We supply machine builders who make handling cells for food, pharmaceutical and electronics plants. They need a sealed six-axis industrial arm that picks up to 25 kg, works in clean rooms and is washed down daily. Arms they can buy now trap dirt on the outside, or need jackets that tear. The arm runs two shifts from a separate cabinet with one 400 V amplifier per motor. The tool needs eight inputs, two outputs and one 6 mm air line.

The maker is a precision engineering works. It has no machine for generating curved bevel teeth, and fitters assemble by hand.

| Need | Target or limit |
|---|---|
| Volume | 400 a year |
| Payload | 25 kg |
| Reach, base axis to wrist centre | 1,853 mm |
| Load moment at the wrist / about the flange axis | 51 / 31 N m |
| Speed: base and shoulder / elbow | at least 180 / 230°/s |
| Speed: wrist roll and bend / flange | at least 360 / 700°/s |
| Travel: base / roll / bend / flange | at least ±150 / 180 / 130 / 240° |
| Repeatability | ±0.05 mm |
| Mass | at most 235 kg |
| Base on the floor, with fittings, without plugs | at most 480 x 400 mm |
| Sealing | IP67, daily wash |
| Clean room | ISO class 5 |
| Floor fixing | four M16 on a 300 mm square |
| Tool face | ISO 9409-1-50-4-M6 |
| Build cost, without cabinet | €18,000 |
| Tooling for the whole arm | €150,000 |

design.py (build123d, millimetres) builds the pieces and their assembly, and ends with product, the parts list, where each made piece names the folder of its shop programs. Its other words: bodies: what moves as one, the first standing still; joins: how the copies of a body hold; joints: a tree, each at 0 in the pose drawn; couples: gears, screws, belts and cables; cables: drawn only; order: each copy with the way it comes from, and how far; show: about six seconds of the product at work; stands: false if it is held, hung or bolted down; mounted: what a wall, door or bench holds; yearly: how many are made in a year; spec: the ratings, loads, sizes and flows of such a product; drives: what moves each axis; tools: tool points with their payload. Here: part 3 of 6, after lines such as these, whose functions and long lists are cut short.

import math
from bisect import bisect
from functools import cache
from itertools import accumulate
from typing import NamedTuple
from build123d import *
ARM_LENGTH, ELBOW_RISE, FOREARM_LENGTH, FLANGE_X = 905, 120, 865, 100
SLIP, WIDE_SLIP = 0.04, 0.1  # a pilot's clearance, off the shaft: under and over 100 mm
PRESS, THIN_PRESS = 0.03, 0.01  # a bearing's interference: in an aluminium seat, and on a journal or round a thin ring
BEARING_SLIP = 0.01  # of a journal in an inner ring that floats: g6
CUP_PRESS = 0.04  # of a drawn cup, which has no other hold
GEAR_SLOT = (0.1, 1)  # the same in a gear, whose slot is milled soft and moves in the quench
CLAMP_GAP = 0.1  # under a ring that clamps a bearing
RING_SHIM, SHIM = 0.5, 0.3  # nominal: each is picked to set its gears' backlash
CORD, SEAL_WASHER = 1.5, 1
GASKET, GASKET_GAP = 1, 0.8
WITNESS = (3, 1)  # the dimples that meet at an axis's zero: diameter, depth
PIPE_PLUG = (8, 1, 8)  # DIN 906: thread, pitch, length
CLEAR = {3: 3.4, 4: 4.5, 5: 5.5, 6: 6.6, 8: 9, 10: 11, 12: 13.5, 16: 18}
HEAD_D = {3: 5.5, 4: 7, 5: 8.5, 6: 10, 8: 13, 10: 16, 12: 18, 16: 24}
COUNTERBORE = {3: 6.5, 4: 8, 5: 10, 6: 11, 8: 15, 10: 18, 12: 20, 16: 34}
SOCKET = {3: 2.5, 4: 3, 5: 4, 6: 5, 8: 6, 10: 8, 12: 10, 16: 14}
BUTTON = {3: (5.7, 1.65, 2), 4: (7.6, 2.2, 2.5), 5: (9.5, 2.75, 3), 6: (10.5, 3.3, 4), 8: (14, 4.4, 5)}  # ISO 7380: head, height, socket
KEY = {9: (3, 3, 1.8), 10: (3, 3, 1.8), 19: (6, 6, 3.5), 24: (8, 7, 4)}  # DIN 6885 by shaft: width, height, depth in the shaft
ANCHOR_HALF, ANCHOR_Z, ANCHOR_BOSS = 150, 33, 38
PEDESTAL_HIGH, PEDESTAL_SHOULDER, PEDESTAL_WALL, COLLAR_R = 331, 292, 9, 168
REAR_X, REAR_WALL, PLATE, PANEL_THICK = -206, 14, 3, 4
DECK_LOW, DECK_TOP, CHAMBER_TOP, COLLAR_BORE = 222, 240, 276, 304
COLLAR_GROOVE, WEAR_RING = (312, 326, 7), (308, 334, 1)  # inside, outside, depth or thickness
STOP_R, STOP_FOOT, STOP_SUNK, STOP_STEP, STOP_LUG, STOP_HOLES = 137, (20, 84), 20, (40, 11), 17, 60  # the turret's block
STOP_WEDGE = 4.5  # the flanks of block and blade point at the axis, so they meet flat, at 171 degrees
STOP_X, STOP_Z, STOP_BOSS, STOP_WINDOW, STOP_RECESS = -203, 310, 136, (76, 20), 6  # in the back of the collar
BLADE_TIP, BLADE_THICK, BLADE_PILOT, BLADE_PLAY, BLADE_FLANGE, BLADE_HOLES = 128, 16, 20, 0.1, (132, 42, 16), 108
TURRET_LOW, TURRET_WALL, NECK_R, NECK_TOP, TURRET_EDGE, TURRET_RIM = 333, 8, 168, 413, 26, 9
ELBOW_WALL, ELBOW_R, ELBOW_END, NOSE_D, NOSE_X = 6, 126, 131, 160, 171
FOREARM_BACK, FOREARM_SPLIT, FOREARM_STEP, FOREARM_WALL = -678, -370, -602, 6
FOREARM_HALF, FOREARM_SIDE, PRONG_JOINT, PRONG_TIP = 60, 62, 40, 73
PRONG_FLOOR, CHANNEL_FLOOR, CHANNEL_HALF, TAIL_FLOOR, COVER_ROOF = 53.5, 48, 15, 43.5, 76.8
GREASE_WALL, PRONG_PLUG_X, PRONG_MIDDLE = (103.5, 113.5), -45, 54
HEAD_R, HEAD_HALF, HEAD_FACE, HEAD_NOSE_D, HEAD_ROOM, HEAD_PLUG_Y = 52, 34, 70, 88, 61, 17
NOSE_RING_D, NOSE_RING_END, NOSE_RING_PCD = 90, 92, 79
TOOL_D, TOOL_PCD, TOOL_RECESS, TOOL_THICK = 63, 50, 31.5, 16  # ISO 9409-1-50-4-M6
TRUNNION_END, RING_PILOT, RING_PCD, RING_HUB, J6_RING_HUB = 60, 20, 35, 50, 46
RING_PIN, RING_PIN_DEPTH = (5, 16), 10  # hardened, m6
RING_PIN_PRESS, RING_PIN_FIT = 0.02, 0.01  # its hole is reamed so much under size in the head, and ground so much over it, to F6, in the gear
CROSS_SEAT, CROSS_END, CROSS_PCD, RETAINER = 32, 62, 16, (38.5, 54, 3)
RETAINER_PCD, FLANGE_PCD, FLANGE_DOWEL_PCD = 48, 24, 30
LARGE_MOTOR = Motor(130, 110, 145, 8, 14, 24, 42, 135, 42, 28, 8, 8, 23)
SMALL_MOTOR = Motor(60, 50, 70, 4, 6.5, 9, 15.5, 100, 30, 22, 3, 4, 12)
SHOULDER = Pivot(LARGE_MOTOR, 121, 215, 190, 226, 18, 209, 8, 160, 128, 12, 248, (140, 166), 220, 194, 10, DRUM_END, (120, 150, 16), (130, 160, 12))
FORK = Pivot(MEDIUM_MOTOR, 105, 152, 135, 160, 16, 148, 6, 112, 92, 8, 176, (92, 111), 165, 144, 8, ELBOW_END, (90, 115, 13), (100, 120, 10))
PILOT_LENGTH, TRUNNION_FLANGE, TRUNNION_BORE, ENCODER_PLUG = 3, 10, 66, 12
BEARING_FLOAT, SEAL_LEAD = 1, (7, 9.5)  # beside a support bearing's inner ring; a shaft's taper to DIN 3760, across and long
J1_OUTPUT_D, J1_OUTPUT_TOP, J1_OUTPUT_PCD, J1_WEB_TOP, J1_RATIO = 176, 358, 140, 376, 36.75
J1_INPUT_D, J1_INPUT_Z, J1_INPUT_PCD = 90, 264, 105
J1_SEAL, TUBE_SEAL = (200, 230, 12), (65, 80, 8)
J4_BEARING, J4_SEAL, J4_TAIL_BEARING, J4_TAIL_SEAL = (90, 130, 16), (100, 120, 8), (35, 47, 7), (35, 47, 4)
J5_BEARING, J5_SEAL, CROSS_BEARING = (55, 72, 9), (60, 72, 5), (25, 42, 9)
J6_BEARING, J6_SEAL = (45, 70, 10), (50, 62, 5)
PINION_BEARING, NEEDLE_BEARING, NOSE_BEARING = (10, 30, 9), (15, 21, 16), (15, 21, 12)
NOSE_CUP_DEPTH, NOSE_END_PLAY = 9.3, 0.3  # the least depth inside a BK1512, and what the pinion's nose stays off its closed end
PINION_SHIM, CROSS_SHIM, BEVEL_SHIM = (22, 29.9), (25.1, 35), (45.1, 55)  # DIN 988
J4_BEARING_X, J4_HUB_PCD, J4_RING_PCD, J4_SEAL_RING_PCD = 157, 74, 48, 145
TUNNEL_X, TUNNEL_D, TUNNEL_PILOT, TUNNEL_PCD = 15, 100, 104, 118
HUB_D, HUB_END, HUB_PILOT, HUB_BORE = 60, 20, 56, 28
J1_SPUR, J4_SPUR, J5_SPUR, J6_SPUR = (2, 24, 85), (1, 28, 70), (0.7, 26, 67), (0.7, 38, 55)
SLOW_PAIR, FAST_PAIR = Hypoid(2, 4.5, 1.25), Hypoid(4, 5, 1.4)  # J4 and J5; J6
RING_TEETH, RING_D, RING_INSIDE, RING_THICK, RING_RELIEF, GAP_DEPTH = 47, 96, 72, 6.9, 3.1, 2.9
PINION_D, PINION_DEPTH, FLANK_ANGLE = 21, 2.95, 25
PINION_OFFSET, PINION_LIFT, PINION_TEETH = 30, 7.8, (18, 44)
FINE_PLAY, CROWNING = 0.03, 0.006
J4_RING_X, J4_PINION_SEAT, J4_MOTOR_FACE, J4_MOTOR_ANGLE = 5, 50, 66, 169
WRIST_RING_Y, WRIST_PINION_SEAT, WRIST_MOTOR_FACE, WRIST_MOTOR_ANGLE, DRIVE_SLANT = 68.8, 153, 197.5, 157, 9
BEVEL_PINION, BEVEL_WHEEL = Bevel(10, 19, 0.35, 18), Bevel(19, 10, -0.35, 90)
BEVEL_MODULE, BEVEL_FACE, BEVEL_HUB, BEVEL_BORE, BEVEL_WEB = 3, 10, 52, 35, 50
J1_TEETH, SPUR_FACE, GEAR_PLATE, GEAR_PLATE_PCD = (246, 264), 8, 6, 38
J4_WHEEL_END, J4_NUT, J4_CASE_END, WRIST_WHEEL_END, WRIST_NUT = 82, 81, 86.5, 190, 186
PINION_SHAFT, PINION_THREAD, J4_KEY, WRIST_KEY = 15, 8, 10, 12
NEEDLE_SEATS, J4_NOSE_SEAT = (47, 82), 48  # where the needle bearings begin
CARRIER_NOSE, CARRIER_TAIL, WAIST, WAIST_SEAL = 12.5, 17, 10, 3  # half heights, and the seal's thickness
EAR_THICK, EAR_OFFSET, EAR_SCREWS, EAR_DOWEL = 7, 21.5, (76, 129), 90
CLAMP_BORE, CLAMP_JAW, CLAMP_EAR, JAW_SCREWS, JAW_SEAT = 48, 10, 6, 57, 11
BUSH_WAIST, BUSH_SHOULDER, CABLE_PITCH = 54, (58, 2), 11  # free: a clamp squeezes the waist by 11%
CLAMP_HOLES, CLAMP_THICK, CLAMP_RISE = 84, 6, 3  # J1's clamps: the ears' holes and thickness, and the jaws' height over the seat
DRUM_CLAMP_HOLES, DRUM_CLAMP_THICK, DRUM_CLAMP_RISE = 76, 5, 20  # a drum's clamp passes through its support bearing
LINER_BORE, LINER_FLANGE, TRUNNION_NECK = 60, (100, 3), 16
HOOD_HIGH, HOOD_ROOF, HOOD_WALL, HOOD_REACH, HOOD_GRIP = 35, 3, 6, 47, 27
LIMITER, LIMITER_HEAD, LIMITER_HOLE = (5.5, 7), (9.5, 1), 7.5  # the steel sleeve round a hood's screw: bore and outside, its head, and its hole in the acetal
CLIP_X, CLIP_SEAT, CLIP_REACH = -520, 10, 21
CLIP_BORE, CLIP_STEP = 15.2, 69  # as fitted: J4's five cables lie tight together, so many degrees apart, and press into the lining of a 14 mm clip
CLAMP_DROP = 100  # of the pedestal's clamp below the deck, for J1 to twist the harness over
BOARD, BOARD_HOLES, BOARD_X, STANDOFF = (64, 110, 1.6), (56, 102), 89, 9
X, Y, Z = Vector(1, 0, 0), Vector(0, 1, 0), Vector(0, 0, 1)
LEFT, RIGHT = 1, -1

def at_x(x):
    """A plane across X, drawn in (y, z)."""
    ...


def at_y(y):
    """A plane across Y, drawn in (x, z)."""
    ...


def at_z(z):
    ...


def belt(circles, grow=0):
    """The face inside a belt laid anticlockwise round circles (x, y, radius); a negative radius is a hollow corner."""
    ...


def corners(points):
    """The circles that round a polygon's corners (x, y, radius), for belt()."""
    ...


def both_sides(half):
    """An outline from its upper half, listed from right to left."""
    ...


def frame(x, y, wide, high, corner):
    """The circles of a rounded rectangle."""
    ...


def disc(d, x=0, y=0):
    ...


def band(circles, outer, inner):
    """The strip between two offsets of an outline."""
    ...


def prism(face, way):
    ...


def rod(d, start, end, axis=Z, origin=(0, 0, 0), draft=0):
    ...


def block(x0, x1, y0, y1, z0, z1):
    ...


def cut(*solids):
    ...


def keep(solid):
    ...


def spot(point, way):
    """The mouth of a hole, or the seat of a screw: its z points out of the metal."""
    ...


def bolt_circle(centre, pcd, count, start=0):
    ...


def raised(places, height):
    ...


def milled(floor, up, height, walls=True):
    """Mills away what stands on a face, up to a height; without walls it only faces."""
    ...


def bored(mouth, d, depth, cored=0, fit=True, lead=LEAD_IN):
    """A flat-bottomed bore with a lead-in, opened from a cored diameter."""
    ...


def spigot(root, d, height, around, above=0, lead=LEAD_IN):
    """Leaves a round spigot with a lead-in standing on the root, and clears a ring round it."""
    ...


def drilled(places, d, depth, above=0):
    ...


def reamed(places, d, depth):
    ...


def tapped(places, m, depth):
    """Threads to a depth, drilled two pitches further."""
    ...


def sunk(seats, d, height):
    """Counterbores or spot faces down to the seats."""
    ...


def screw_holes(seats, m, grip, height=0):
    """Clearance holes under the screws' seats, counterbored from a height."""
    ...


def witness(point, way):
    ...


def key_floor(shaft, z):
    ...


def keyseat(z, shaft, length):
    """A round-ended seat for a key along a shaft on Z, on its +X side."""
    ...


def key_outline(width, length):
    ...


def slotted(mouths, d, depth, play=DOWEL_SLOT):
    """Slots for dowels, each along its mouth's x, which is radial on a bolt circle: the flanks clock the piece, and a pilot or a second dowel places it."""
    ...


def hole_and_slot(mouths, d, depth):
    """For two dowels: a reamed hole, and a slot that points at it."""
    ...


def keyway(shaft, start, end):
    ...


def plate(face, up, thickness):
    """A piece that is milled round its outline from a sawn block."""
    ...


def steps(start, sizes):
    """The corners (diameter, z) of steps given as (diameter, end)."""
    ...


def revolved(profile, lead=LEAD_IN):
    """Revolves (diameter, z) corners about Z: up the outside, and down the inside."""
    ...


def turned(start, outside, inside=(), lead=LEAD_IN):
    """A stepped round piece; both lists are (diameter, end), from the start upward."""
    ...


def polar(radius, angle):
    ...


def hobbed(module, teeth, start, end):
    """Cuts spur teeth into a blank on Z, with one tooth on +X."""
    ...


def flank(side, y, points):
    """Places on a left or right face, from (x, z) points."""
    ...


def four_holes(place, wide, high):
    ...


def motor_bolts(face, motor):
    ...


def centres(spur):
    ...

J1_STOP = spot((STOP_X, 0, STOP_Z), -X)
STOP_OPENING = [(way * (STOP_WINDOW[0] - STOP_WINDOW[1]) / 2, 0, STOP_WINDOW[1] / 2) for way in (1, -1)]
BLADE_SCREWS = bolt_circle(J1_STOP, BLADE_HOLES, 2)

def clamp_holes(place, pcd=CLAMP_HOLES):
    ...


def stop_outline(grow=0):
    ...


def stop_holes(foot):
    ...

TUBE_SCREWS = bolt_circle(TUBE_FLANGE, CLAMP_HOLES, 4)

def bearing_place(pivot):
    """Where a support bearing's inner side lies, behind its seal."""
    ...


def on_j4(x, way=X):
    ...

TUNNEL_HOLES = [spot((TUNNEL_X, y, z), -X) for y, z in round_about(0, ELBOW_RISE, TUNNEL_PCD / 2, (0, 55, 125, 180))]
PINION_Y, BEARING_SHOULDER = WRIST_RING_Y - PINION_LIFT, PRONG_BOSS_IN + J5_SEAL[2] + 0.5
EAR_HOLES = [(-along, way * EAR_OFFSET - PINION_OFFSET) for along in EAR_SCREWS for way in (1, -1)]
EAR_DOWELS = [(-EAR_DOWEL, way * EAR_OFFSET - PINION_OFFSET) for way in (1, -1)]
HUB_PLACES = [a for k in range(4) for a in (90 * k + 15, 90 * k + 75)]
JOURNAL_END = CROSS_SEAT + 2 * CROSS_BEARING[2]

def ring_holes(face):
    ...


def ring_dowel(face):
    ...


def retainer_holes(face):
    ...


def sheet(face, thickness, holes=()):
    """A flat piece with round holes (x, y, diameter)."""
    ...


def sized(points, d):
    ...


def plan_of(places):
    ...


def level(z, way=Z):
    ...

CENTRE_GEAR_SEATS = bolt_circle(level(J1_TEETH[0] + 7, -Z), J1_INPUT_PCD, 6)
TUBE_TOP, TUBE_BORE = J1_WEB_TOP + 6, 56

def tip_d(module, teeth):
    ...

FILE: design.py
def motor_pinion(motor, module, teeth, start, end):
    """A pinion keyed to a motor's shaft, measured from the motor's face."""
    with BuildPart() as pinion:
        turned(motor.collar, [(min(1.8 * motor.shaft, module * (teeth - 3)), start), (tip_d(module, teeth), end)], [(motor.shaft, end)], 0.3)
        keyway(motor.shaft, motor.collar, end)
        hobbed(module, teeth, start, end)
    return pinion.part


def make_j1_pinion():
    return motor_pinion(LARGE_MOTOR, *J1_SPUR[:2], J1_TEETH[0] - DECK_LOW, LARGE_MOTOR.reach + 0.5)


def make_pinion_washer():
    return sheet(disc(34), PLATE, [(0, 0, CLEAR[8])])


def make_centre_gear():
    module, _, teeth = J1_SPUR
    low, high = J1_TEETH
    with BuildPart() as gear:
        turned(low, [(tip_d(module, teeth), high)], [(TUBE_SEAL[0] + 5, high - 5), (J1_INPUT_D, high)])
        screw_holes(CENTRE_GEAR_SEATS, 6, high - low - 7, 7)
        hobbed(module, teeth, low, high)
    return gear.part


def make_cable_tube():
    with BuildPart() as tube:
        turned(DECK_TOP - 12, [(TUBE_SEAL[0] - SLIP, J1_WEB_TOP), (100, TUBE_TOP)], [(TUBE_BORE, TUBE_TOP)], 1)
        screw_holes(raised(TUBE_SCREWS, TUBE_TOP - J1_WEB_TOP), 5, TUBE_TOP - J1_WEB_TOP)
    return tube.part


# The J1 stop is quenched and tempered steel that yields at 750 MPa. The drive's peak torque, 18 kN here, loads the blade to 370 MPa and the block to 120.
# A strike at speed bends the blade alone: it gives at 70 kN and takes up 430 J for each 10 degrees, while the block stays at 470 MPa and the seats at 175.
# The blade comes out of the back of the collar by two screws, bent or not, and its window shows the block.


def make_stop_block():
    """A foot keyed into the turret, a step that passes over the blade, and the lug that meets it."""
    (deep, long), (wide, high) = STOP_FOOT, STOP_STEP
    with BuildPart() as stop:
        plate(stop_outline(), Z, STOP_SUNK + high + STOP_LUG)
        for way in (1, -1):
            side = Pos(-STOP_R, 0, STOP_SUNK + high) * Rot(0, 0, way * STOP_WEDGE)
            milled(side * belt(frame(STOP_R, way * long / 3, deep + 24, 2 * long / 3, 8.2)), Z, STOP_LUG)
            milled(at_z(STOP_SUNK) * belt(frame(0, way * (wide + long / 2) / 2, deep + 20, long / 2, 8.2)), Z, high)
        screw_holes(stop_holes(level(STOP_SUNK)), 10, STOP_SUNK)
    return stop.part


def make_stop_blade():
    """Drawn where it lies in the pedestal. It is thinner than its pilot, so that it passes the window when bent."""
    wide, high, thick = BLADE_FLANGE
    root, taper = STOP_X + BLADE_PILOT, math.tan(math.radians(STOP_WEDGE))
    side, top = STOP_WINDOW[0] / 2 + 1, STOP_WINDOW[1] / 2 - BLADE_PLAY
    half = [(-BLADE_TIP, BLADE_TIP * taper, 1), (root, -root * taper, -8.2), (root, side, 1), (STOP_X, side, -8.2), (STOP_X, wide / 2, 1), (STOP_X - thick, wide / 2, 4)]
    with BuildPart() as blade:
        plate(at_z(STOP_Z - high / 2) * belt(corners(both_sides(half))), Z, high)
        for way in (1, -1):
            milled(at_z(STOP_Z + way * top) * belt(frame(STOP_X + 40, 0, 80, 114, 8.2)), Z * way, high / 2 - top)
            milled(at_z(STOP_Z + way * BLADE_THICK / 2) * belt(frame(root + 34, 0, 68, 70, 8.2)), Z * way, top - BLADE_THICK / 2)
        milled(J1_STOP * band(STOP_OPENING, 15, -BLADE_PLAY), X, BLADE_PILOT + 1)
        screw_holes([place * Rot(180, 0, 0) for place in BLADE_SCREWS], 12, thick)
    return blade.part


def make_stop_gasket():
    return sheet(band(STOP_OPENING, STOP_RECESS - 1.5, 0), GASKET)


def make_wear_ring():
    """The track of the collar's face seal, under the turret."""
    inside, outside, thick = WEAR_RING
    return sheet(disc(outside), thick, [(0, 0, inside)])


def jaw_seat(rise, side=1):
    return spot((JAW_SEAT, side * JAW_SCREWS / 2, rise + CLAMP_JAW / 2), X)


def clamp_half(pcd, ear, rise):
    """One of two like halves, which two screws draw shut round a bush's waist. It stands on one ear."""
    bore, boss, reach = CLAMP_BORE / 2, JAW_SCREWS / 2 + 1, pcd / 2 + CLAMP_EAR
    with BuildSketch() as outline:
        add(belt([(pcd / 2, 0, CLAMP_EAR), (JAW_SEAT - 2, boss, 4), (-JAW_SEAT, boss, 4), (-JAW_SEAT, -boss, 4), (JAW_SEAT - 2, -boss, 4)]))
        Rectangle(reach, 2 * reach, align=(Align.MAX, Align.CENTER), mode=Mode.SUBTRACT)
        Circle(bore, mode=Mode.SUBTRACT)
    leg, step = BUSH_SHOULDER[0] / 2 + 0.5, pcd / 2 - COUNTERBORE[5] / 2 - 0.5
    with BuildPart() as half:
        plate(outline.sketch.face(), Z, rise + CLAMP_JAW)
        milled(at_z(rise) * belt(frame(leg - 20, 0, 40, 2 * boss + 24, 8.2)), -Z, rise)
        milled(at_z(ear) * belt(frame(step + 11, 0, 22, 44, 8.2)), Z, rise + CLAMP_JAW - ear)
        screw_holes(clamp_holes(level(ear), pcd)[:1], 5, ear)
        milled(jaw_seat(rise) * belt(frame(3, 0, 14, CLAMP_JAW + 12, 5.2)), X, 14)
        screw_holes([jaw_seat(rise)], 4, JAW_SEAT)
        milled(jaw_seat(rise, -1) * belt(frame(-3, 0, 14, CLAMP_JAW + 12, 5.2)), X, 14)
        tapped([jaw_seat(rise, -1)], 4, JAW_SEAT + 2)
    return half.part


@cache
def make_cable_clamp():
    return clamp_half(CLAMP_HOLES, CLAMP_THICK, CLAMP_RISE)


# ---------------------------------------------------------------- J2 and J3


def carrier_pilot(pivot):
    return 0.6 * pivot.motor.pilot


def flange_seats(pivot):
    return bolt_circle(level(pivot.plate[1] - pivot.plate_screw - 2), pivot.plate_pcd, 12, 15)


def carrier_bolts(pivot, z):
    return bolt_circle(level(z), pivot.carrier_pcd, 8, 22.5)


def trunnion_seats(pivot):
    return bolt_circle(level(pivot.seat + TRUNNION_FLANGE), pivot.pcd, 8, 22.5)


def motor_flange(pivot):
    """Carries the motor on one side and the reducer's carrier on the other."""
    (low, high), motor = pivot.plate, pivot.motor
    with BuildPart() as flange:
        turned(low, [(pivot.plate_d - WIDE_SLIP, high)], [(motor.pilot, low + PILOT_LENGTH + 1), (carrier_pilot(pivot), high)])
        screw_holes(flange_seats(pivot), pivot.plate_screw, high - low - pivot.plate_screw - 2, pivot.plate_screw + 2)
        tapped(carrier_bolts(pivot, high), pivot.carrier_screw, pivot.carrier_screw + 5)
        tapped(motor_bolts(level(low, -Z), motor), motor.screw, motor.screw + 6)
    return flange.part


def trunnion(pivot):
    """Passes the harness, and carries the seal and the support bearing, whose inner ring is free to slide: the reducer alone locates the link."""
    start, end = bearing_place(pivot), pivot.seat + TRUNNION_FLANGE
    journal, _, width = pivot.bearing
    with BuildPart() as stub:
        turned(start - BEARING_FLOAT, [(journal - BEARING_SLIP, start + width + BEARING_FLOAT), (pivot.seal[0], pivot.seat - TRUNNION_FLANGE), (pivot.pilot - WIDE_SLIP, pivot.seat), (pivot.flange_d, end)],
               [(journal - 14, end - TRUNNION_NECK), (TRUNNION_BORE, end)], 1)
        screw_holes(trunnion_seats(pivot), pivot.screw, TRUNNION_FLANGE)
        tapped(clamp_holes(level(end)), 5, 10.5)
    return stub.part


@cache
def make_drum_clamp():
    """Two of these hold a cable bush inside the trunnion, and turn with the drum."""
    return clamp_half(DRUM_CLAMP_HOLES, DRUM_CLAMP_THICK, DRUM_CLAMP_RISE)


def make_trunnion_liner():
    """Lines a trunnion's neck and face, where the harness turns its corner."""
    flange, thick = LINER_FLANGE
    with BuildPart() as liner:
        turned(-TRUNNION_NECK, [(TRUNNION_BORE - 2 * WIDE_SLIP, 0), (flange, thick)], [(LINER_BORE, thick)], 2)
        drilled(clamp_holes(level(thick)), LIMITER_HOLE, thick + 0.5)
    return liner.part


def make_cable_hood():
    """Stands on the liner, holds the harness's corner over the axis and off the cover, and lets each cable turn and slide. It is open toward +Y."""
    inside, outside = LINER_BORE / 2, LINER_BORE / 2 + HOOD_WALL
    ears, mouth = [[(way * x, y, r) for way in (1, -1)] for x, y, r in ((CLAMP_HOLES / 2, 0, 8), (outside - 3, HOOD_REACH - 3, 3))]
    with BuildPart() as hood:
        plate(belt([ears[0], *mouth, ears[1], (0, 0, outside)]), Z, HOOD_HIGH)
        milled(at_z(HOOD_HIGH - HOOD_ROOF) * belt([(0, 0, inside), (0, HOOD_REACH, inside)]), -Z, HOOD_HIGH - HOOD_ROOF)
        sunk(clamp_holes(level(HOOD_GRIP)), COUNTERBORE[5], HOOD_HIGH - HOOD_GRIP)
        drilled(clamp_holes(level(HOOD_GRIP)), LIMITER_HOLE, HOOD_GRIP + 0.5)
    return hood.part


def make_j2_motor_flange():
    return motor_flange(SHOULDER)


def make_j3_motor_flange():
    return motor_flange(FORK)


def make_j2_trunnion():
    return trunnion(SHOULDER)


def make_j3_trunnion():
    return trunnion(FORK)


# ---------------------------------------------------------------- Hypoid pairs

# The three ring gears and the bevel gear are each centred by a pilot and clocked by one dowel, and their screws' clamp carries the peak torque.
# These are of class 12.9: M5 at 9 N m gives 9.3 kN or more, and M6 at 15.5 N m 13.2 kN. At a friction of 0.12, with the mesh's side force, the joints hold:
#   J4 ring, 8 M5: 152 N m for 135; J5 ring, 8 M6: 183 for 135; J6 ring, 4 M5: 52 for 34; bevel gear, 6 M5: 100 for 65
FLANK_SLOPE, RING_BACK, RING_SEAT, WRIST_RING_SEAT = math.tan(math.radians(FLANK_ANGLE)), WRIST_RING_Y + RING_THICK, 70, 69.5
WRIST_RING_SEATS, J6_RING_SEATS = ring_holes(level(WRIST_RING_SEAT)), bolt_circle(level(RING_SEAT), CROSS_PCD, 4)
J4_RING_SEATS = bolt_circle(level(HUB_END - 7.5, -Z), J4_RING_PCD, 8)


def teeth_at(z):
    """The tops of a ring's teeth, which face down; x runs along the pinion's shank."""
    return Pos(0, 0, z) * Rot(0, 180, 0)


def flank_point(pair, side, radius, z):
    """A point of a ring's flank: the furthest that the pinion's thread gets there as the two turn together, with play and crowning."""
    lever, crest, down = RING_TEETH * pair.pitch / math.tau, PINION_D / 2, PINION_LIFT - z
    start, chord = PINION_TEETH[0], math.sqrt((crest + 0.6) ** 2 - down ** 2)
    low, high = PINION_OFFSET - chord, min(PINION_OFFSET + chord, math.sqrt(radius ** 2 - (start - 1) ** 2))

    def reach(y):
        x, across = math.sqrt(radius ** 2 - y ** 2), y - PINION_OFFSET
        along = x - start - pair.pitch / 2 - pair.starts * pair.pitch * math.atan2(across, down) / math.tau + lever * math.atan2(y, x)
        return side * along + pair.crest / 2 + (crest - math.hypot(across, down)) * FLANK_SLOPE

    ease = FINE_PLAY / 2 + CROWNING * ((4 * radius - RING_D - RING_INSIDE) / (RING_D - RING_INSIDE)) ** 2
    return polar(radius, side * (max(reach(low + (high - low) * k / 200) for k in range(201)) + ease) / lever) + Z * z


def gap_sides(pair, z, count=9):
    """Both sides of a tooth gap at one level, from within the ring to beyond it."""
    inner, outer = RING_INSIDE / 2 - 0.5, RING_D / 2 + 0.5
    return [[flank_point(pair, side, inner + (outer - inner) * k / (count - 1), z) for k in range(count)] for side in (1, -1)]


def hypoid_teeth(pair, top):
    wires = []
    for k in range(6):
        one, other = gap_sides(pair, 0.2 - (GAP_DEPTH + 0.2) * k / 5)
        marks = list(range(len(one)))
        wires.append(Wire([Edge.make_spline(one, parameters=marks), Edge.make_line(one[-1], other[-1]), Edge.make_spline(other[::-1], parameters=marks), Edge.make_line(other[0], one[0])]))
    gap = Solid.make_loft(wires)
    cut(*[top * Rot(0, 0, 360 * k / RING_TEETH) * gap for k in range(RING_TEETH)])


def ring_relief(hub, start):
    """The groove between a wrist ring's hub and its teeth."""
    floor = WRIST_RING_Y + RING_RELIEF
    spigot(level(floor, -Z), hub, floor - start, RING_INSIDE, lead=0)


def cross_dowel(face):
    return face * Rot(0, 0, 45) * Pos(CROSS_PCD / 2, 0, 0)


def hub_dowel(face):
    return face * Rot(0, 0, 22.5) * Pos(J4_RING_PCD / 2, 0, 0)


def make_wrist_ring_gear():
    start = TRUNNION_END + RING_SHIM
    with BuildPart() as ring:
        turned(start, [(RING_HUB + 1, WRIST_RING_Y), (RING_D, RING_BACK)], [(RING_PILOT, RING_BACK)], 0.3)
        ring_relief(RING_HUB, start)
        screw_holes(WRIST_RING_SEATS, 6, WRIST_RING_SEAT - start, RING_BACK - WRIST_RING_SEAT)
        drilled([ring_dowel(level(RING_BACK))], RING_PIN[0] + RING_PIN_FIT, RING_BACK - start + 0.5)
        hypoid_teeth(SLOW_PAIR, teeth_at(WRIST_RING_Y))
    return ring.part


def make_j6_ring_gear():
    """Its hub fits over the cross shaft, and clamps the inner rings of that shaft's bearings."""
    step = JOURNAL_END + RETAINER[2] + 3
    with BuildPart() as ring:
        turned(JOURNAL_END + RING_SHIM, [(CROSS_SHIM[1], step), (J6_RING_HUB + 1, WRIST_RING_Y), (RING_D, RING_BACK)],
               [(CROSS_BEARING[0] + 0.02, CROSS_END), (0, RING_SEAT), (CROSS_PCD + COUNTERBORE[5], RING_BACK)], 0.3)
        ring_relief(J6_RING_HUB, step)
        screw_holes(J6_RING_SEATS, 5, RING_SEAT - CROSS_END)
        slotted([cross_dowel(level(RING_SEAT))], 4, RING_SEAT - CROSS_END + 0.5, GEAR_SLOT)
        hypoid_teeth(FAST_PAIR, teeth_at(WRIST_RING_Y))
    return ring.part


def make_j4_ring_gear():
    top, back = J4_RING_X, HUB_END - RING_SHIM
    with BuildPart() as ring:
        turned(top, [(RING_D, top + 9), (HUB_D + 16, back)], [(RING_INSIDE, top + RING_RELIEF), (J4_TAIL_BEARING[0], back)], 0.3)
        screw_holes(J4_RING_SEATS, 5, 7.5, 5)
        slotted([hub_dowel(level(back))], 5, 6.5, GEAR_SLOT)
        hypoid_teeth(SLOW_PAIR, teeth_at(top))
    return ring.part


def ring_shim(d, bore, screws, m, dowel):
    return sheet(disc(d), RING_SHIM, [(0, 0, bore + 0.3), *sized(plan_of(screws), CLEAR[m]), *sized(plan_of([dowel]), CLEAR[5])])


def make_wrist_ring_shim():
    return ring_shim(RING_HUB, RING_PILOT, ring_holes(Pos()), 6, ring_dowel(Pos()))


def make_j4_ring_shim():
    return ring_shim(HUB_D, J4_TAIL_BEARING[0], J4_RING_SEATS, 5, hub_dowel(Pos()))


def key_place(seat, key):
    return seat + 2 * PINION_BEARING[2] + 0.5 + key / 2


def hypoid_pinion(pair, seat, nut, key, nose=None):
    """Pinion and shaft in one, measured from the ring's axis; its tail takes two bearings, a keyed wheel and a nut, and a nose runs in a third."""
    (start, end), lead, crest, shaft = PINION_TEETH, pair.starts * pair.pitch, PINION_D / 2, PINION_SHAFT - THIN_PRESS
    mouth = (pair.pitch - pair.crest) / 2
    sides = [(crest - PINION_DEPTH, mouth - PINION_DEPTH * FLANK_SLOPE), (crest + 0.3, mouth + 0.3 * FLANK_SLOPE)]
    groove = Face(Wire.make_polygon([(r, 0, w) for r, w in sides] + [(r, 0, -w) for r, w in reversed(sides)]))
    turn = Solid.sweep(groove, Wire(Edge.make_helix(lead, lead, crest)), is_frenet=True)
    ahead = [(0, nose), (shaft, nose), (shaft, start)] if nose else [(0, start)]
    tail = steps(end + 2, [(shaft, seat), (PINION_BEARING[0], nut - 2), (PINION_THREAD - 1.4, nut - 0.4), (PINION_THREAD, nut + 4.8)])
    with BuildPart() as pinion:
        revolved([*ahead, (PINION_D, start), (PINION_D, end - 1), *tail, (0, nut + 4.8)], 0.3)
        for k in range(-pair.starts, math.ceil((end + 3 - start) / pair.pitch)):
            cut(Pos(0, 0, start + k * pair.pitch) * turn)
        keyseat(key_place(seat, key), PINION_BEARING[0], key)
    return pinion.part


def make_j4_pinion():
    return hypoid_pinion(SLOW_PAIR, J4_PINION_SEAT, J4_NUT, J4_KEY, NOSE_END_PLAY - J4_NOSE_SEAT - NOSE_CUP_DEPTH)


def make_wrist_pinion():
    return hypoid_pinion(SLOW_PAIR, WRIST_PINION_SEAT, WRIST_NUT, WRIST_KEY)


def make_j6_pinion():
    return hypoid_pinion(FAST_PAIR, WRIST_PINION_SEAT, WRIST_NUT, WRIST_KEY)


def spur_wheel(spur, seat, nut, end):
    module, _, teeth = spur
    start, bore = seat + 2 * PINION_BEARING[2], PINION_BEARING[0]
    with BuildPart() as wheel:
        turned(start, [(16, end - SPUR_FACE), (tip_d(module, teeth), end)], [(bore, nut), (21, end)], 0.3)
        keyway(bore, start, nut)
        hobbed(module, teeth, end - SPUR_FACE, end)
    return wheel.part


def make_j4_wheel():
    return spur_wheel(J4_SPUR, J4_PINION_SEAT, J4_NUT, J4_WHEEL_END)


def make_j5_wheel():
    return spur_wheel(J5_SPUR, WRIST_PINION_SEAT, WRIST_NUT, WRIST_WHEEL_END)


def make_j6_wheel():
    return spur_wheel(J6_SPUR, WRIST_PINION_SEAT, WRIST_NUT, WRIST_WHEEL_END)


SMALL_PINION_END = SMALL_MOTOR.reach + 0.5


def small_pinion(spur):
    return motor_pinion(SMALL_MOTOR, *spur[:2], SMALL_PINION_END - SPUR_FACE - 1, SMALL_PINION_END)


def make_j4_motor_pinion():
    return small_pinion(J4_SPUR)


def make_j5_motor_pinion():
    return small_pinion(J5_SPUR)


def make_j6_motor_pinion():
    return small_pinion(J6_SPUR)


# ---------------------------------------------------------------- J4 hub and carrier

HUB_FACE, CLAMP_RING_X, CARRIER_BACK = FOREARM_LENGTH + FOREARM_BACK, J4_BEARING_X - 9, -20
HUB_BOLTS = [level(CLAMP_RING_X, -Z) * Rot(0, 0, a) * Pos(J4_HUB_PCD / 2, 0, 0) for a in HUB_PLACES]
CLAMP_RING_SEATS = bolt_circle(level(CLAMP_RING_X, -Z), J4_HUB_PCD, 4, 45)
SEAL_RING_SEATS = bolt_circle(level(NOSE_X + 7), J4_SEAL_RING_PCD, 8, 22.5)
SEAL_RING_END = HUB_FACE - 2
J4_SHANK = Location(Plane((J4_RING_X - PINION_LIFT, 0, ELBOW_RISE - PINION_OFFSET), x_dir=X, z_dir=Y))
J4_CARRIER_SIDE, TAIL_BEARING_X, HUB_STEP = J4_NOSE_SEAT + NOSE_BEARING[2] + 2, CARRIER_BACK + J4_TAIL_SEAL[2], HUB_FACE - 96
J4_CARRIER = corners([(J4_MOTOR_FACE, 65, 3), (J4_MOTOR_FACE, 128, 6), (40, 176, 8), (-40, 176, 8), (-J4_CARRIER_SIDE - 6, 124, 8), (-J4_CARRIER_SIDE, 108, -20), (-J4_CARRIER_SIDE, 80, 6), (-24, 65, 20)])
J4_CARRIER_SEATS = raised(TUNNEL_HOLES, 21)
J4_INLET = spot((CARRIER_BACK, -30, ELBOW_RISE + 28), -X)


def motor_offset(spur, angle):
    return polar(centres(spur), math.radians(angle))


J4_MOTOR_AT, WRIST_MOTOR_AT = motor_offset(J4_SPUR, J4_MOTOR_ANGLE), motor_offset(J5_SPUR, WRIST_MOTOR_ANGLE)


def plate_bolts(z, way=Z):
    return bolt_circle(level(z, way), GEAR_PLATE_PCD, 4, 45)


def make_j4_hub():
    bearing_end = J4_BEARING_X + J4_BEARING[2]
    with BuildPart() as hub:
        turned(CARRIER_BACK, [(J4_TAIL_BEARING[0] - BEARING_SLIP, HUB_END), (HUB_D - SLIP, J4_BEARING_X + 0.3), (J4_BEARING[0], bearing_end), (J4_SEAL[0], HUB_FACE), (HUB_PILOT - SLIP, HUB_FACE + 4)],
               [(HUB_BORE, HUB_STEP), (HUB_PILOT - 12, HUB_FACE + 4)], 1)
        drilled([place * Pos(0, 0, CLAMP_RING_X - HUB_FACE) * Rot(180, 0, 0) for place in HUB_BOLTS], CLEAR[6], HUB_FACE - J4_BEARING_X)
        tapped(bolt_circle(level(HUB_FACE), J4_HUB_PCD, 4, 45), 6, HUB_FACE - J4_BEARING_X + 2)
        tapped(raised(J4_RING_SEATS, -7.5), 5, 11)
        reamed([hub_dowel(level(HUB_END)) * Rot(180, 0, 0)], 5, 7)
    return hub.part


def make_clamp_ring():
    with BuildPart() as ring:
        turned(CLAMP_RING_X, [(J4_SEAL[0], J4_BEARING_X)], [(HUB_D, J4_BEARING_X)])
        screw_holes(HUB_BOLTS + CLAMP_RING_SEATS, 6, J4_BEARING_X - CLAMP_RING_X)
    return ring.part


def make_seal_ring():
    _, outer, width = J4_SEAL
    with BuildPart() as ring:
        turned(NOSE_X + CLAMP_GAP, [(NOSE_D, SEAL_RING_END)], [(J4_BEARING[1] + SLIP, J4_BEARING_X + J4_BEARING[2]), (outer - 4, SEAL_RING_END - width), (outer, SEAL_RING_END)])
        screw_holes(SEAL_RING_SEATS, 5, 7, SEAL_RING_END - NOSE_X - 7)
        witness((-NOSE_D / 2, 0, SEAL_RING_END - 5), -X)
    return ring.part


def make_j4_carrier():
    """Closes the elbow's tunnel, which is J4's grease room, and holds the hub's tail bearing and seal and both ends of the pinion."""
    top, side, floor = TUNNEL_X + 5, J4_SHANK * level(J4_MOTOR_FACE), J4_RING_X - 3.5
    shoulder = TAIL_BEARING_X + J4_TAIL_BEARING[2]
    with BuildPart() as carrier:
        plate(at_x(CARRIER_BACK) * belt(J4_CARRIER), X, top - CARRIER_BACK)
        spigot(on_j4(TUNNEL_X), TUNNEL_PILOT - WIDE_SLIP, top - TUNNEL_X, 190)
        bored(on_j4(top), RING_D + 3, top - floor, fit=False, lead=0)
        bored(on_j4(CARRIER_BACK, -X), J4_TAIL_BEARING[1] - THIN_PRESS, shoulder - CARRIER_BACK)
        bored(on_j4(shoulder, -X), J4_TAIL_BEARING[1] - 6, floor - shoulder + 1, fit=False, lead=0)
        screw_holes(J4_CARRIER_SEATS, 5, 21, TUNNEL_X - 21 - CARRIER_BACK)
        tapped([J4_INLET], 8, 13)
        drilled([J4_INLET], 5, floor - CARRIER_BACK + 1)
        bored(side, PINION_BEARING[1], J4_MOTOR_FACE - J4_PINION_SEAT + SHIM)
        bored(J4_SHANK * level(-J4_CARRIER_SIDE, -Z), NOSE_BEARING[1] - CUP_PRESS, J4_CARRIER_SIDE - J4_NOSE_SEAT, lead=0.3)
        drilled([J4_SHANK * level(-J4_NOSE_SEAT, -Z)], PINION_SHAFT + 1, J4_NOSE_SEAT + PINION_TEETH[0])
        sunk([J4_SHANK * level(PINION_TEETH[0] - 1)], PINION_D + 1, J4_PINION_SEAT - PINION_TEETH[0] + 1)
        tapped([J4_SHANK * place for place in plate_bolts(J4_MOTOR_FACE)], 3, 8)
    return carrier.part


# The gear cases are drawn about the pinion's shank.
J4_GEARS = [(0, 0, 37.5), (J4_MOTOR_AT.X, J4_MOTOR_AT.Y, 17)]
J4_LID_HOLES = [tuple(polar(41, math.radians(a)))[:2] for a in (J4_MOTOR_ANGLE + 75, J4_MOTOR_ANGLE + 180, J4_MOTOR_ANGLE - 75)] + [tuple(J4_MOTOR_AT * (1 + 20.5 / centres(J4_SPUR)))[:2]]
J4_CASE_SEATS = plate_bolts(J4_MOTOR_FACE + 3.5)


def motor_corners(at):
    return frame(at.X, at.Y, SMALL_MOTOR.square, SMALL_MOTOR.square, 4)


def bearing_cap(face):
    """The recess by which a plate is centred on the outer pinion bearing, and clamps it."""
    bored(face, PINION_BEARING[1], 2, lead=0.3)
    bored(face * Pos(0, 0, -2), PINION_BEARING[1] - 4, GEAR_PLATE - 1, fit=False, lead=0)


def motor_seat(face, depth):
    bored(face, SMALL_MOTOR.pilot, PILOT_LENGTH)
    bored(face * Pos(0, 0, -PILOT_LENGTH), 32, GEAR_PLATE - PILOT_LENGTH + 1, fit=False, lead=0)
    tapped(motor_bolts(face, SMALL_MOTOR), SMALL_MOTOR.screw, depth)


def make_j4_gear_case():
    face, floor = J4_MOTOR_FACE, J4_MOTOR_FACE + GEAR_PLATE
    _, upper, lower, _ = motor_corners(J4_MOTOR_AT)
    with BuildPart() as case:
        plate(at_z(face) * belt([(0, 0, 45), upper, lower]), Z, J4_CASE_END - face)
        milled(at_z(floor + 1) * Face(belt(J4_GEARS, 46).outer_wire(), [belt(J4_GEARS, 7).outer_wire()]), Z, J4_CASE_END - floor - 1)
        milled(at_z(floor) * belt(J4_GEARS), Z, J4_CASE_END - floor)
        screw_holes(J4_CASE_SEATS, 3, 3.5, GEAR_PLATE - 3.5)
        tapped([Pos(x, y, J4_CASE_END) for x, y in J4_LID_HOLES], 3, 8)
        bearing_cap(level(face, -Z))
        motor_seat(Pos(J4_MOTOR_AT) * level(face, -Z), 8.5)
    return case.part


def make_j4_gear_lid():
    return sheet(belt(J4_GEARS, 7), 2, sized(J4_LID_HOLES, CLEAR[3]))


# ---------------------------------------------------------------- Wrist drives

WRIST_SHANK = Location(Plane((0, PINION_Y, -PINION_OFFSET), x_dir=Y, z_dir=-X))
CARRIER_END, EAR_TOP = WRIST_PINION_SEAT + 2 * PINION_BEARING[2] - 2, FOREARM_SIDE + EAR_THICK
CASE_FRONT, WAIST_AT = CARRIER_END + GEAR_PLATE, sum(GREASE_WALL) / 2
EAR_SEATS = flank(LEFT, EAR_TOP, EAR_HOLES)
CASE_SEATS = [Pos(WRIST_MOTOR_AT) * place for place in bolt_circle(level(CARRIER_END, -Z), SMALL_MOTOR.pcd, 4, 45)[1:]]
CASE_DOWELS = [Pos(WRIST_MOTOR_AT) * place for place in (Pos(-24, 0, CASE_FRONT), Pos(0, 24, CASE_FRONT))]
WHEEL_ROOM = 25


def wrist_case_outline():
    first, upper, lower, _ = motor_corners(WRIST_MOTOR_AT)
    return belt([(0, 0, WHEEL_ROOM + 2), first, upper, lower])


def make_wrist_carrier():
    """Holds a wrist pinion along the prong, on four ears: two needle bearings in its nose, and two ball bearings in its tail."""
    z, nose, ear, tail = -PINION_OFFSET, NEEDLE_SEATS[0], EAR_OFFSET + 7, WRIST_PINION_SEAT - 5
    front, gap, back = EAR_SCREWS[0] - 8, EAR_DOWEL + 8, EAR_SCREWS[1] - 9
    half = [(-nose, CARRIER_NOSE, 1), (-front, CARRIER_NOSE, -4.2), (-front, ear, 5), (-gap, ear, 5), (-gap, CARRIER_NOSE, -4.2), (-back, CARRIER_NOSE, -4.2), (-back, ear, 5), (-CARRIER_END, ear, 1)]
    with BuildPart() as carrier:
        plate(at_y(PINION_Y - CARRIER_TAIL) * belt(corners([(x, z + across, r) for x, across, r in both_sides(half)])), Y, 2 * CARRIER_TAIL)
        for way, face in ((1, EAR_TOP), (-1, FOREARM_SIDE)):
            flat, deep = PINION_Y + way * CARRIER_NOSE, CARRIER_TAIL - way * (face - PINION_Y)
            milled(at_y(flat) * belt(frame(60 - tail, z, 120, 90, 9)), Y * way, CARRIER_TAIL - CARRIER_NOSE)
            milled(at_y(PINION_Y + way * WAIST) * belt(frame(-WAIST_AT, z, WAIST_SEAL + 1, 40, 1.9)), Y * way, CARRIER_NOSE - WAIST)
            for side in (1, -1):
                milled(at_y(face) * belt(frame(50 - tail, z + side * (CARRIER_NOSE + 13), 100, 26, 6.2)), Y * way, deep)
                milled(at_y(face) * belt(frame(-tail - 10, z + side * (CARRIER_TAIL + 13), 44, 26, 6.2)), Y * way, deep)
        screw_holes(EAR_SEATS, 5, EAR_THICK)
        hole_and_slot(flank(LEFT, EAR_TOP, EAR_DOWELS), 5, EAR_THICK + 1)
        cups = NEEDLE_SEATS[1] + NEEDLE_BEARING[2]
        bored(WRIST_SHANK * level(CARRIER_END), PINION_BEARING[1], CARRIER_END - WRIST_PINION_SEAT + SHIM)
        drilled([WRIST_SHANK * level(WRIST_PINION_SEAT)], PINION_SHAFT + 1.5, WRIST_PINION_SEAT - cups + 1)
        tapped([WRIST_SHANK * place for place in plate_bolts(CARRIER_END)], 3, 8)
        bored(WRIST_SHANK * level(nose, -Z), NEEDLE_BEARING[1] - CUP_PRESS, cups - nose, lead=0.3)
    return carrier.part


def make_carrier_seal():
    """Two of these straddle a carrier's waist, and close the grease room's cross wall round it."""
    press, end = 0.25, -0.1
    half = [(PINION_Y - CHANNEL_FLOOR + press, CHANNEL_HALF + press), (end, CHANNEL_HALF + press), (end, CARRIER_NOSE - press), (WAIST - press, CARRIER_NOSE - press)]
    return sheet(Face(Wire.make_polygon(half + [(x, -y) for x, y in reversed(half)])), WAIST_SEAL)


def make_bearing_plate():
    with BuildPart() as cap:
        plate(at_z(CARRIER_END) * wrist_case_outline(), Z, GEAR_PLATE)
        bearing_cap(level(CARRIER_END, -Z))
        screw_holes(plate_bolts(CASE_FRONT), 3, GEAR_PLATE)
        screw_holes(CASE_SEATS, 4, GEAR_PLATE)
        reamed(CASE_DOWELS, 4, GEAR_PLATE + 1)
    return cap.part


def make_wrist_gear_case():
    floor = WRIST_MOTOR_FACE - GEAR_PLATE
    with BuildPart() as case:
        plate(at_z(CASE_FRONT) * wrist_case_outline(), Z, WRIST_MOTOR_FACE - CASE_FRONT)
        milled(at_z(floor) * belt([(0, 0, WHEEL_ROOM), (WRIST_MOTOR_AT.X, WRIST_MOTOR_AT.Y, 16.5)]), -Z, floor - CASE_FRONT)
        tapped(raised(CASE_SEATS, -GEAR_PLATE), 4, 7.5)
        hole_and_slot([place * Rot(180, 0, 0) for place in CASE_DOWELS], 4, 6)
        motor_seat(Pos(WRIST_MOTOR_AT) * level(WRIST_MOTOR_FACE), 7.5)
    return case.part

# ---------------------------------------------------------------- Wrist head: cross shaft, bevel gears and flange

CONE_LENGTH = BEVEL_MODULE * math.hypot(BEVEL_PINION.teeth, BEVEL_WHEEL.teeth) / 2
TOE, BEVEL_ROOT = 1 - BEVEL_FACE / CONE_LENGTH, 1.3
J6_BEARING_X = HEAD_FACE + 2 - J6_BEARING[2]
J6_SEAL_X = FLANGE_X - TOOL_THICK - 2 - J6_SEAL[2]
BEVEL_RECESS = J6_BEARING_X - SHIM - PILOT_LENGTH
FLANGE_BACK = BEVEL_RECESS + 0.5
NOSE_RING_SEATS = bolt_circle(level(NOSE_RING_END - 4.5), NOSE_RING_PCD, 8, 22.5)
BEVEL_SEATS, RETAINER_SEATS = bolt_circle(level(BEVEL_WEB, -Z), FLANGE_PCD, 6), retainer_holes(level(JOURNAL_END + RETAINER[2]))


def cone_angle(gear, rise=0):
    """From a bevel gear's axis to a line that lies so many modules over its pitch cone at the heel; the cones meet at the origin."""
    return math.atan2(gear.teeth, gear.mate) + math.atan(rise * BEVEL_MODULE / CONE_LENGTH)


def on_heel(gear, rise, turn=0):
    """A point on the plane that touches the back cone."""
    line, pitch = [polar(math.sin(angle), about) + Z * math.cos(angle) for angle, about in ((cone_angle(gear, rise), turn), (cone_angle(gear), 0))]
    return line * (CONE_LENGTH / line.dot(pitch))


def bevel_gap(gear, share=1):
    """The outline of a tooth gap at a share of the way to the heel: 20 degree spherical involutes and a round root."""
    pressure = math.radians(20)
    base = math.asin(math.sin(cone_angle(gear)) * math.cos(pressure))

    def roll(rise):
        angle = max(cone_angle(gear, rise), base)
        return math.acos(math.cos(angle) / math.cos(base)) / math.sin(base) - math.acos(math.tan(base) / math.tan(angle))

    half = (math.pi / 2 - 2 * gear.shift * math.tan(pressure) + FINE_PLAY / 2 / BEVEL_MODULE) / gear.teeth - roll(0)
    rises = [gear.shift - 1.05 + 0.2 * k for k in range(12)]
    one, other = [[on_heel(gear, rise, side * (half + roll(rise))) * share for rise in rises] for side in (1, -1)]
    root, beyond = [on_heel(gear, gear.shift + rise) * share for rise in (-BEVEL_ROOT, 2)]
    return Wire([Edge.make_three_point_arc(other[0], root, one[0]), Edge.make_spline(one), Edge.make_line(one[-1], beyond), Edge.make_line(beyond, other[-1]), Edge.make_spline(other[::-1])])


def bevel_teeth(gear):
    gap = Solid.make_loft([bevel_gap(gear, share) for share in (0.55, 1.15)], ruled=True)
    cut(*[Rot(0, 0, gear.first_gap + 360 * k / gear.teeth) * gap for k in range(gear.teeth)])


def bevel_rim(gear, hub):
    """The corners (diameter, z) of a blank: the tips at toe and heel, and where the back cone meets the hub."""
    tip = on_heel(gear, gear.shift + 1)
    return [(2 * TOE * tip.X, TOE * tip.Z), (2 * tip.X, tip.Z), (hub, tip.Z + (tip.X - hub / 2) * gear.teeth / gear.mate)]


def flange_dowel(face):
    return face * Rot(0, 0, 30) * Pos(FLANGE_DOWEL_PCD / 2, 0, 0)


def make_cross_shaft():
    """The bevel pinion and its shaft in one"""
    shoulder, end = CROSS_BEARING[0] + 5, CROSS_END - 0.3
    rim = bevel_rim(BEVEL_PINION, shoulder)
    with BuildPart() as shaft:
        revolved([(0, rim[0][1]), *rim, (shoulder, CROSS_SEAT), *steps(CROSS_SEAT, [(CROSS_BEARING[0] + THIN_PRESS, end)]), (0, end)], 0.3)
        tapped(raised(J6_RING_SEATS, end - RING_SEAT), 5, 13.5)
        reamed([cross_dowel(level(end))], 4, 7)
        bevel_teeth(BEVEL_PINION)
    return shaft.part


def make_bevel_gear():
    """Screwed and dowelled to the tool flange, with the J6 bearing's inner ring clamped between the two"""
    rim, end = bevel_rim(BEVEL_WHEEL, BEVEL_HUB), J6_BEARING_X - SHIM
    front = rim[0][1] + (rim[0][0] - BEVEL_BORE) / 2 * BEVEL_WHEEL.teeth / BEVEL_WHEEL.mate
    with BuildPart() as gear:
        revolved([*rim, (BEVEL_HUB, end), *steps(front, [(BEVEL_BORE, BEVEL_WEB), (0, BEVEL_RECESS), (J6_BEARING[0] + 0.02, end)])[::-1]], 0.3)
        screw_holes(raised([seat * Rot(180, 0, 0) for seat in BEVEL_SEATS], BEVEL_RECESS - BEVEL_WEB), 5, BEVEL_RECESS - BEVEL_WEB)
        slotted([flange_dowel(level(BEVEL_RECESS))], 5, 5.5, GEAR_SLOT)
        bevel_teeth(BEVEL_WHEEL)
    return gear.part


def retainer_blank():
    bore, outside, thick = RETAINER
    return sheet(disc(outside), thick, [(0, 0, bore)])


def make_retainer():
    """Clamps the outer rings of the cross shaft's bearings"""
    with BuildPart() as ring:
        add(retainer_blank())
        screw_holes(retainer_holes(level(RETAINER[2])), 3, RETAINER[2])
    return ring.part


def make_j5_bearing_shim():
    """Picked to preload the two J5 bearings"""
    return sheet(disc(J5_BEARING[1] - 0.4), SHIM, [(0, 0, J5_BEARING[1] - 6)])


def make_seal_sleeve():
    """The hard track of a J5 seal on the head's trunnion, and its bearing's shoulder"""
    with BuildPart() as sleeve:
        turned(HEAD_HALF, [(J5_SEAL[0], BEARING_SHOULDER)], [(J5_BEARING[0] - PRESS, BEARING_SHOULDER)], 0.3)
    return sleeve.part


def make_nose_ring():
    _, outer, width = J6_SEAL
    with BuildPart() as ring:
        turned(HEAD_FACE + CLAMP_GAP, [(NOSE_RING_D, NOSE_RING_END)], [(J6_BEARING[1], HEAD_FACE + 2), (outer - 3, J6_SEAL_X), (outer, J6_SEAL_X + width), (TOOL_D + 1, NOSE_RING_END)])
        screw_holes(NOSE_RING_SEATS, 4, NOSE_RING_END - HEAD_FACE - 4.5, 4.5)
        drilled([Pos(0, TOOL_D / 2 + 4, NOSE_RING_END)], *WITNESS)  # the flange's dowel hole meets it at J6's zero
    return ring.part


def make_tool_flange():
    face = level(FLANGE_X)
    with BuildPart() as flange:
        turned(FLANGE_BACK, [(J6_BEARING[0], HEAD_FACE + 2), (J6_SEAL[0], FLANGE_X - TOOL_THICK), (TOOL_D, FLANGE_X)], [(0, FLANGE_X - 6), (TOOL_RECESS, FLANGE_X)])
        tapped(raised(BEVEL_SEATS, BEVEL_WEB - FLANGE_BACK), 5, 12.5)
        reamed([flange_dowel(level(FLANGE_BACK)) * Rot(180, 0, 0)], 5, 7)
        tapped(bolt_circle(face, TOOL_PCD, 4, 45), 6, 11)
        reamed(bolt_circle(face, TOOL_PCD, 1), 6, 8)
    return flange.part


def make_junction_board():
    """Joins the six encoder cables to the signal connector and the battery"""
    wide, long, thick = BOARD
    return sheet(belt(frame(0, 0, wide, long, 3)), thick, sized(plan_of(four_holes(Pos(), *BOARD_HOLES)), 3.2))


# ---------------------------------------------------------------- Bought parts

HEX_NUT = {6: (10, 5.2), 8: (13, 4), 12: (18, 6)}  # ISO 4032 M6, ISO 4035 M8 and M12: across flats, height
WASHER = {4: (4.3, 12, 1), 16: (17, 30, 3)}  # ISO 7093 M4, ISO 7089 M16
BONDED_SEAL = {5: (5.7, 9), 6: (6.7, 10), 8: (8.7, 13)}
ANCHOR_STUB = 4  # of an anchor's length under the foot, only this much is drawn
ANCHOR_LENGTH = ANCHOR_STUB + ANCHOR_Z + WASHER[16][2]
SOCKET_HEIGHT, J1_CASE_Z, J1_CASE_TOP = 6, 285, 347


def hexagon(across, start, end):
    return prism(Face(Wire.make_polygon([polar(across / math.sqrt(3), k * math.pi / 3) + Z * start for k in range(6)])), Z * (end - start))


def shank(m, length):
    tip = min(0.6, 0.12 * m)
    return [(0, -length), (m - 2 * tip, -length), (m, tip - length), (m, 0)]


@cache
def make_cap_screw(m, length):
    with BuildPart() as screw:
        revolved(shank(m, length) + [(HEAD_D[m], 0), (HEAD_D[m], 0.9 * m), (0.9 * HEAD_D[m], m), (0, m)], 0)
        cut(hexagon(SOCKET[m], 0.45 * m, m))
    return screw.part


@cache
def make_button_screw(m, length):
    head, height, socket = BUTTON[m]
    with BuildPart() as screw:
        revolved(shank(m, length) + [(head, 0), (head, 0.15 * height), (0.9 * head, 0.4 * height), (0.7 * head, 0.74 * height), (0.47 * head, height), (0, height)], 0)
        cut(hexagon(socket, 0.4 * height, height))
    return screw.part


def make_anchor_bolt():
    with BuildPart() as bolt:
        revolved(shank(16, ANCHOR_LENGTH) + [(24, 0), (27.8, 1.5), (27.8, 8.5), (24, 10), (0, 10)], 0)
        keep(hexagon(24, -ANCHOR_LENGTH, 10))
    return bolt.part


@cache
def make_nut(m):
    across, height = HEX_NUT[m]
    with BuildPart() as nut:
        revolved([(across, 0), (1.16 * across, 0.2 * height), (1.16 * across, 0.8 * height), (across, height), (m, height), (m, 0)], 0)
        keep(hexagon(across, 0, height))
    return nut.part


@cache
def make_ring(bore, outside, height):
    with BuildPart() as ring:
        turned(0, [(outside, height)], [(bore, height)], 0)
    return ring.part


@cache
def make_limiter():
    """Stands on the trunnion and takes its screw's preload; its head holds the hood and the liner down"""
    (bore, outside), (head, thick), length = LIMITER, LIMITER_HEAD, LINER_FLANGE[1] + HOOD_GRIP
    with BuildPart() as sleeve:
        turned(0, [(outside, length), (head, length + thick)], [(bore, length + thick)], 0)
    return sleeve.part


@cache
def make_dowel(d, length):
    with BuildPart() as dowel:
        turned(0, [(d, length)])
    return dowel.part


@cache
def make_key(shaft, length):
    width, height, _ = KEY[shaft]
    with BuildPart() as key:
        extrude(key_outline(width, length), height, dir=Z)
    return key.part


def make_closed_needle_bearing():
    bore, outside, width = NOSE_BEARING
    with BuildPart() as cup:
        turned(0, [(outside, width)], [(bore, NOSE_CUP_DEPTH), (0, width)], 0)
    return cup.part


@cache
def make_pipe_plug():
    thread, _, length = PIPE_PLUG
    with BuildPart() as stopper:
        turned(-length, [(thread, 0)])
        cut(hexagon(4, -4, 0))
    return stopper.part


def make_collar_seal():
    """A V-ring as fitted, stretched into its groove from a free bore of 292; the lip is drawn 0.3 into its track."""
    seat, lip = COLLAR_GROOVE[0] - 0.3, TURRET_LOW - WEAR_RING[2] - PEDESTAL_HIGH + COLLAR_GROOVE[2] + 0.3
    with BuildPart() as seal:
        revolved([(seat, 0), (seat + 13, 0), (seat + 13, 3.4), (seat + 4, 4.6), (seat + 13.5, lip - 0.9), (seat + 12.5, lip), (seat, 5.6)], 0)
    return seal.part


CLIP_TAB, LUG_TAB, LUG_BARREL = 1.6, 1, Vector(-7.5, 0, 14)


def make_cable_clip():
    loop = (0, CLIP_REACH, -CLIP_SEAT)
    with BuildPart() as clip:
        add([block(-6, 6, -6, CLIP_REACH, 0, CLIP_TAB), rod(2 * (CLIP_SEAT + CLIP_TAB - 0.4), -6, 6, X, loop)])
        cut(rod(CLIP_BORE, -6, 6, X, loop), rod(CLEAR[5], 0, CLIP_TAB))
    return clip.part


def make_earth_lug():
    with BuildPart() as lug:
        extrude(belt([(0, 0, 5), (LUG_BARREL.X, 0, 2.8)]), LUG_TAB, dir=Z)
        add(rod(5, LUG_TAB, LUG_BARREL.Z, origin=(LUG_BARREL.X, 0, 0)))
        cut(rod(CLEAR[5], 0, LUG_TAB))
    return lug.part


@cache
def make_o_ring(pilot):
    """In the chamfer under a flange, drawn a little into all three faces."""
    with BuildPart() as ring:
        with Locations((0, 0, -0.4 * CORD)):
            Torus(pilot / 2 + 0.4 * CORD, CORD / 2)
    return ring.part


@cache
def make_clamp_post():
    with BuildPart() as post:
        revolved(shank(5, 6) + [(9.3, 0), (9.3, CLAMP_DROP), (0, CLAMP_DROP)], 0)
        keep(hexagon(8, -6, CLAMP_DROP))
        tapped([level(CLAMP_DROP)], 5, 10)
    return post.part


def race(size, play=0):
    """The steps of an inner ring's outside, with the track that holds the rolling elements."""
    bore, outside, width = size
    land, track = [bore + share * (outside - bore) + 2 * play for share in (0.32, 0.22)]
    return [(land, width / 3 + play), (track, 2 * width / 3 - play), (land, width - 6 * play)]


@cache
def make_inner_ring(size):
    with BuildPart() as ring:
        turned(0, race(size), [(size[0], size[2])], 0.3)
    return ring.part


@cache
def make_outer_ring(size):
    """With the rolling elements and their shields."""
    bore, outside, width = size
    rim = outside - 0.3 * (outside - bore)
    with BuildPart() as ring:
        turned(0, [(outside, width)], [(rim, 0.3), *race(size, 0.05), (rim, width)], 0.3)
    return ring.part


@cache
def make_lip_seal(size):
    """The rubber case is 0.3 over its seat, and the lip is drawn as far into its shaft."""
    shaft, outside, width = size
    wall = (outside - shaft) / 4
    with BuildPart() as seal:
        revolved([(outside - wall, 0), (outside - 0.6, 0), (outside + 0.3, 0.5), (outside + 0.3, width), (shaft + wall, width), (shaft - 0.3, 0.3 * width), (shaft + 0.8 * wall, 0.12 * width),
                  (shaft + 1.9 * wall, 0.72 * width), (outside - wall, 0.72 * width)], 0)
    return seal.part


# A motor's face is at z = 0 and its shaft points up.


def brake_d(motor):
    return 0.85 * motor.square


def encoder_d(motor):
    return 0.7 * motor.square


def power_socket(motor):
    return Location(Plane((brake_d(motor) / 2, 0, -motor.stator - motor.brake / 2), x_dir=-Z, z_dir=X))


def encoder_socket(motor):
    return Location(Plane((0, encoder_d(motor) / 2, -motor.stator - motor.brake - motor.encoder / 2), x_dir=-Z, z_dir=Y))


def socket_on(place, size):
    add([place * rod(size + 3, -5, 0), place * rod(size, 0, SOCKET_HEIGHT)])


def motor_seats(motor):
    return motor_bolts(level(-motor.flange, -Z), motor)


@cache
def make_stator(motor):
    side, journal, relief = motor.square, motor.shaft + 4.1, HEAD_D[motor.screw] + 3
    with BuildPart() as stator:
        extrude(belt(frame(0, 0, side, side, 4)), motor.stator, dir=-Z)
        keep(rod(motor.pcd + 2.6 * motor.screw, -motor.stator, 0))
        cut(*[Rot(0, 0, 45 + 90 * k) * prism(at_z(-motor.flange) * belt(frame(motor.pcd / 2 + relief / 2, 0, 2 * relief, 3 * relief, 2)), -Z * motor.stator) for k in range(4)])
        add(rod(motor.pilot - (SLIP if motor.pilot < 100 else WIDE_SLIP), 0, PILOT_LENGTH - 0.5))
        cut(rod(journal, -motor.stator, PILOT_LENGTH), rod(0.55 * side + 1.5, 12 - motor.stator, -motor.flange - 6))
        drilled(motor_seats(motor), CLEAR[motor.screw], motor.flange)
    return stator.part


@cache
def make_rotor(motor):
    """Shaft, key, magnets, brake disc and code wheel."""
    journal, brake = motor.shaft + 4, -motor.stator - motor.brake / 2
    code = -motor.stator - motor.brake - motor.encoder / 2
    with BuildPart() as rotor:
        turned(code - 1, [(0.5 * motor.square, code + 1), (journal, brake - 2), (0.65 * motor.square, brake + 2), (journal, 15 - motor.stator), (0.55 * motor.square, -motor.flange - 9),
                          (journal, motor.collar), (motor.shaft - 0.02, motor.reach)], lead=0.3)
        add(key_floor(motor.shaft, (motor.collar + motor.reach) / 2) * make_key(motor.shaft, motor.reach - motor.collar - 2))
        tapped([level(motor.reach)], motor.end_screw, 2.2 * motor.end_screw)
    return rotor.part


@cache
def make_brake(motor):
    middle = -motor.stator - motor.brake / 2
    with BuildPart() as brake:
        turned(-motor.stator - motor.brake, [(brake_d(motor), -motor.stator)], [(motor.shaft + 5, middle - 2.3), (0.65 * motor.square + 1, middle + 2.3), (motor.shaft + 5, -motor.stator)])
        socket_on(power_socket(motor), motor.plug)
    return brake.part


@cache
def make_encoder(motor):
    front = -motor.stator - motor.brake
    middle = front - motor.encoder / 2
    with BuildPart() as encoder:
        turned(front - motor.encoder, [(encoder_d(motor), front)], [(0, middle - 3), (0.5 * motor.square + 2, middle + 3), (motor.shaft + 5, front)], 1)
        socket_on(encoder_socket(motor), ENCODER_PLUG)
    return encoder.part
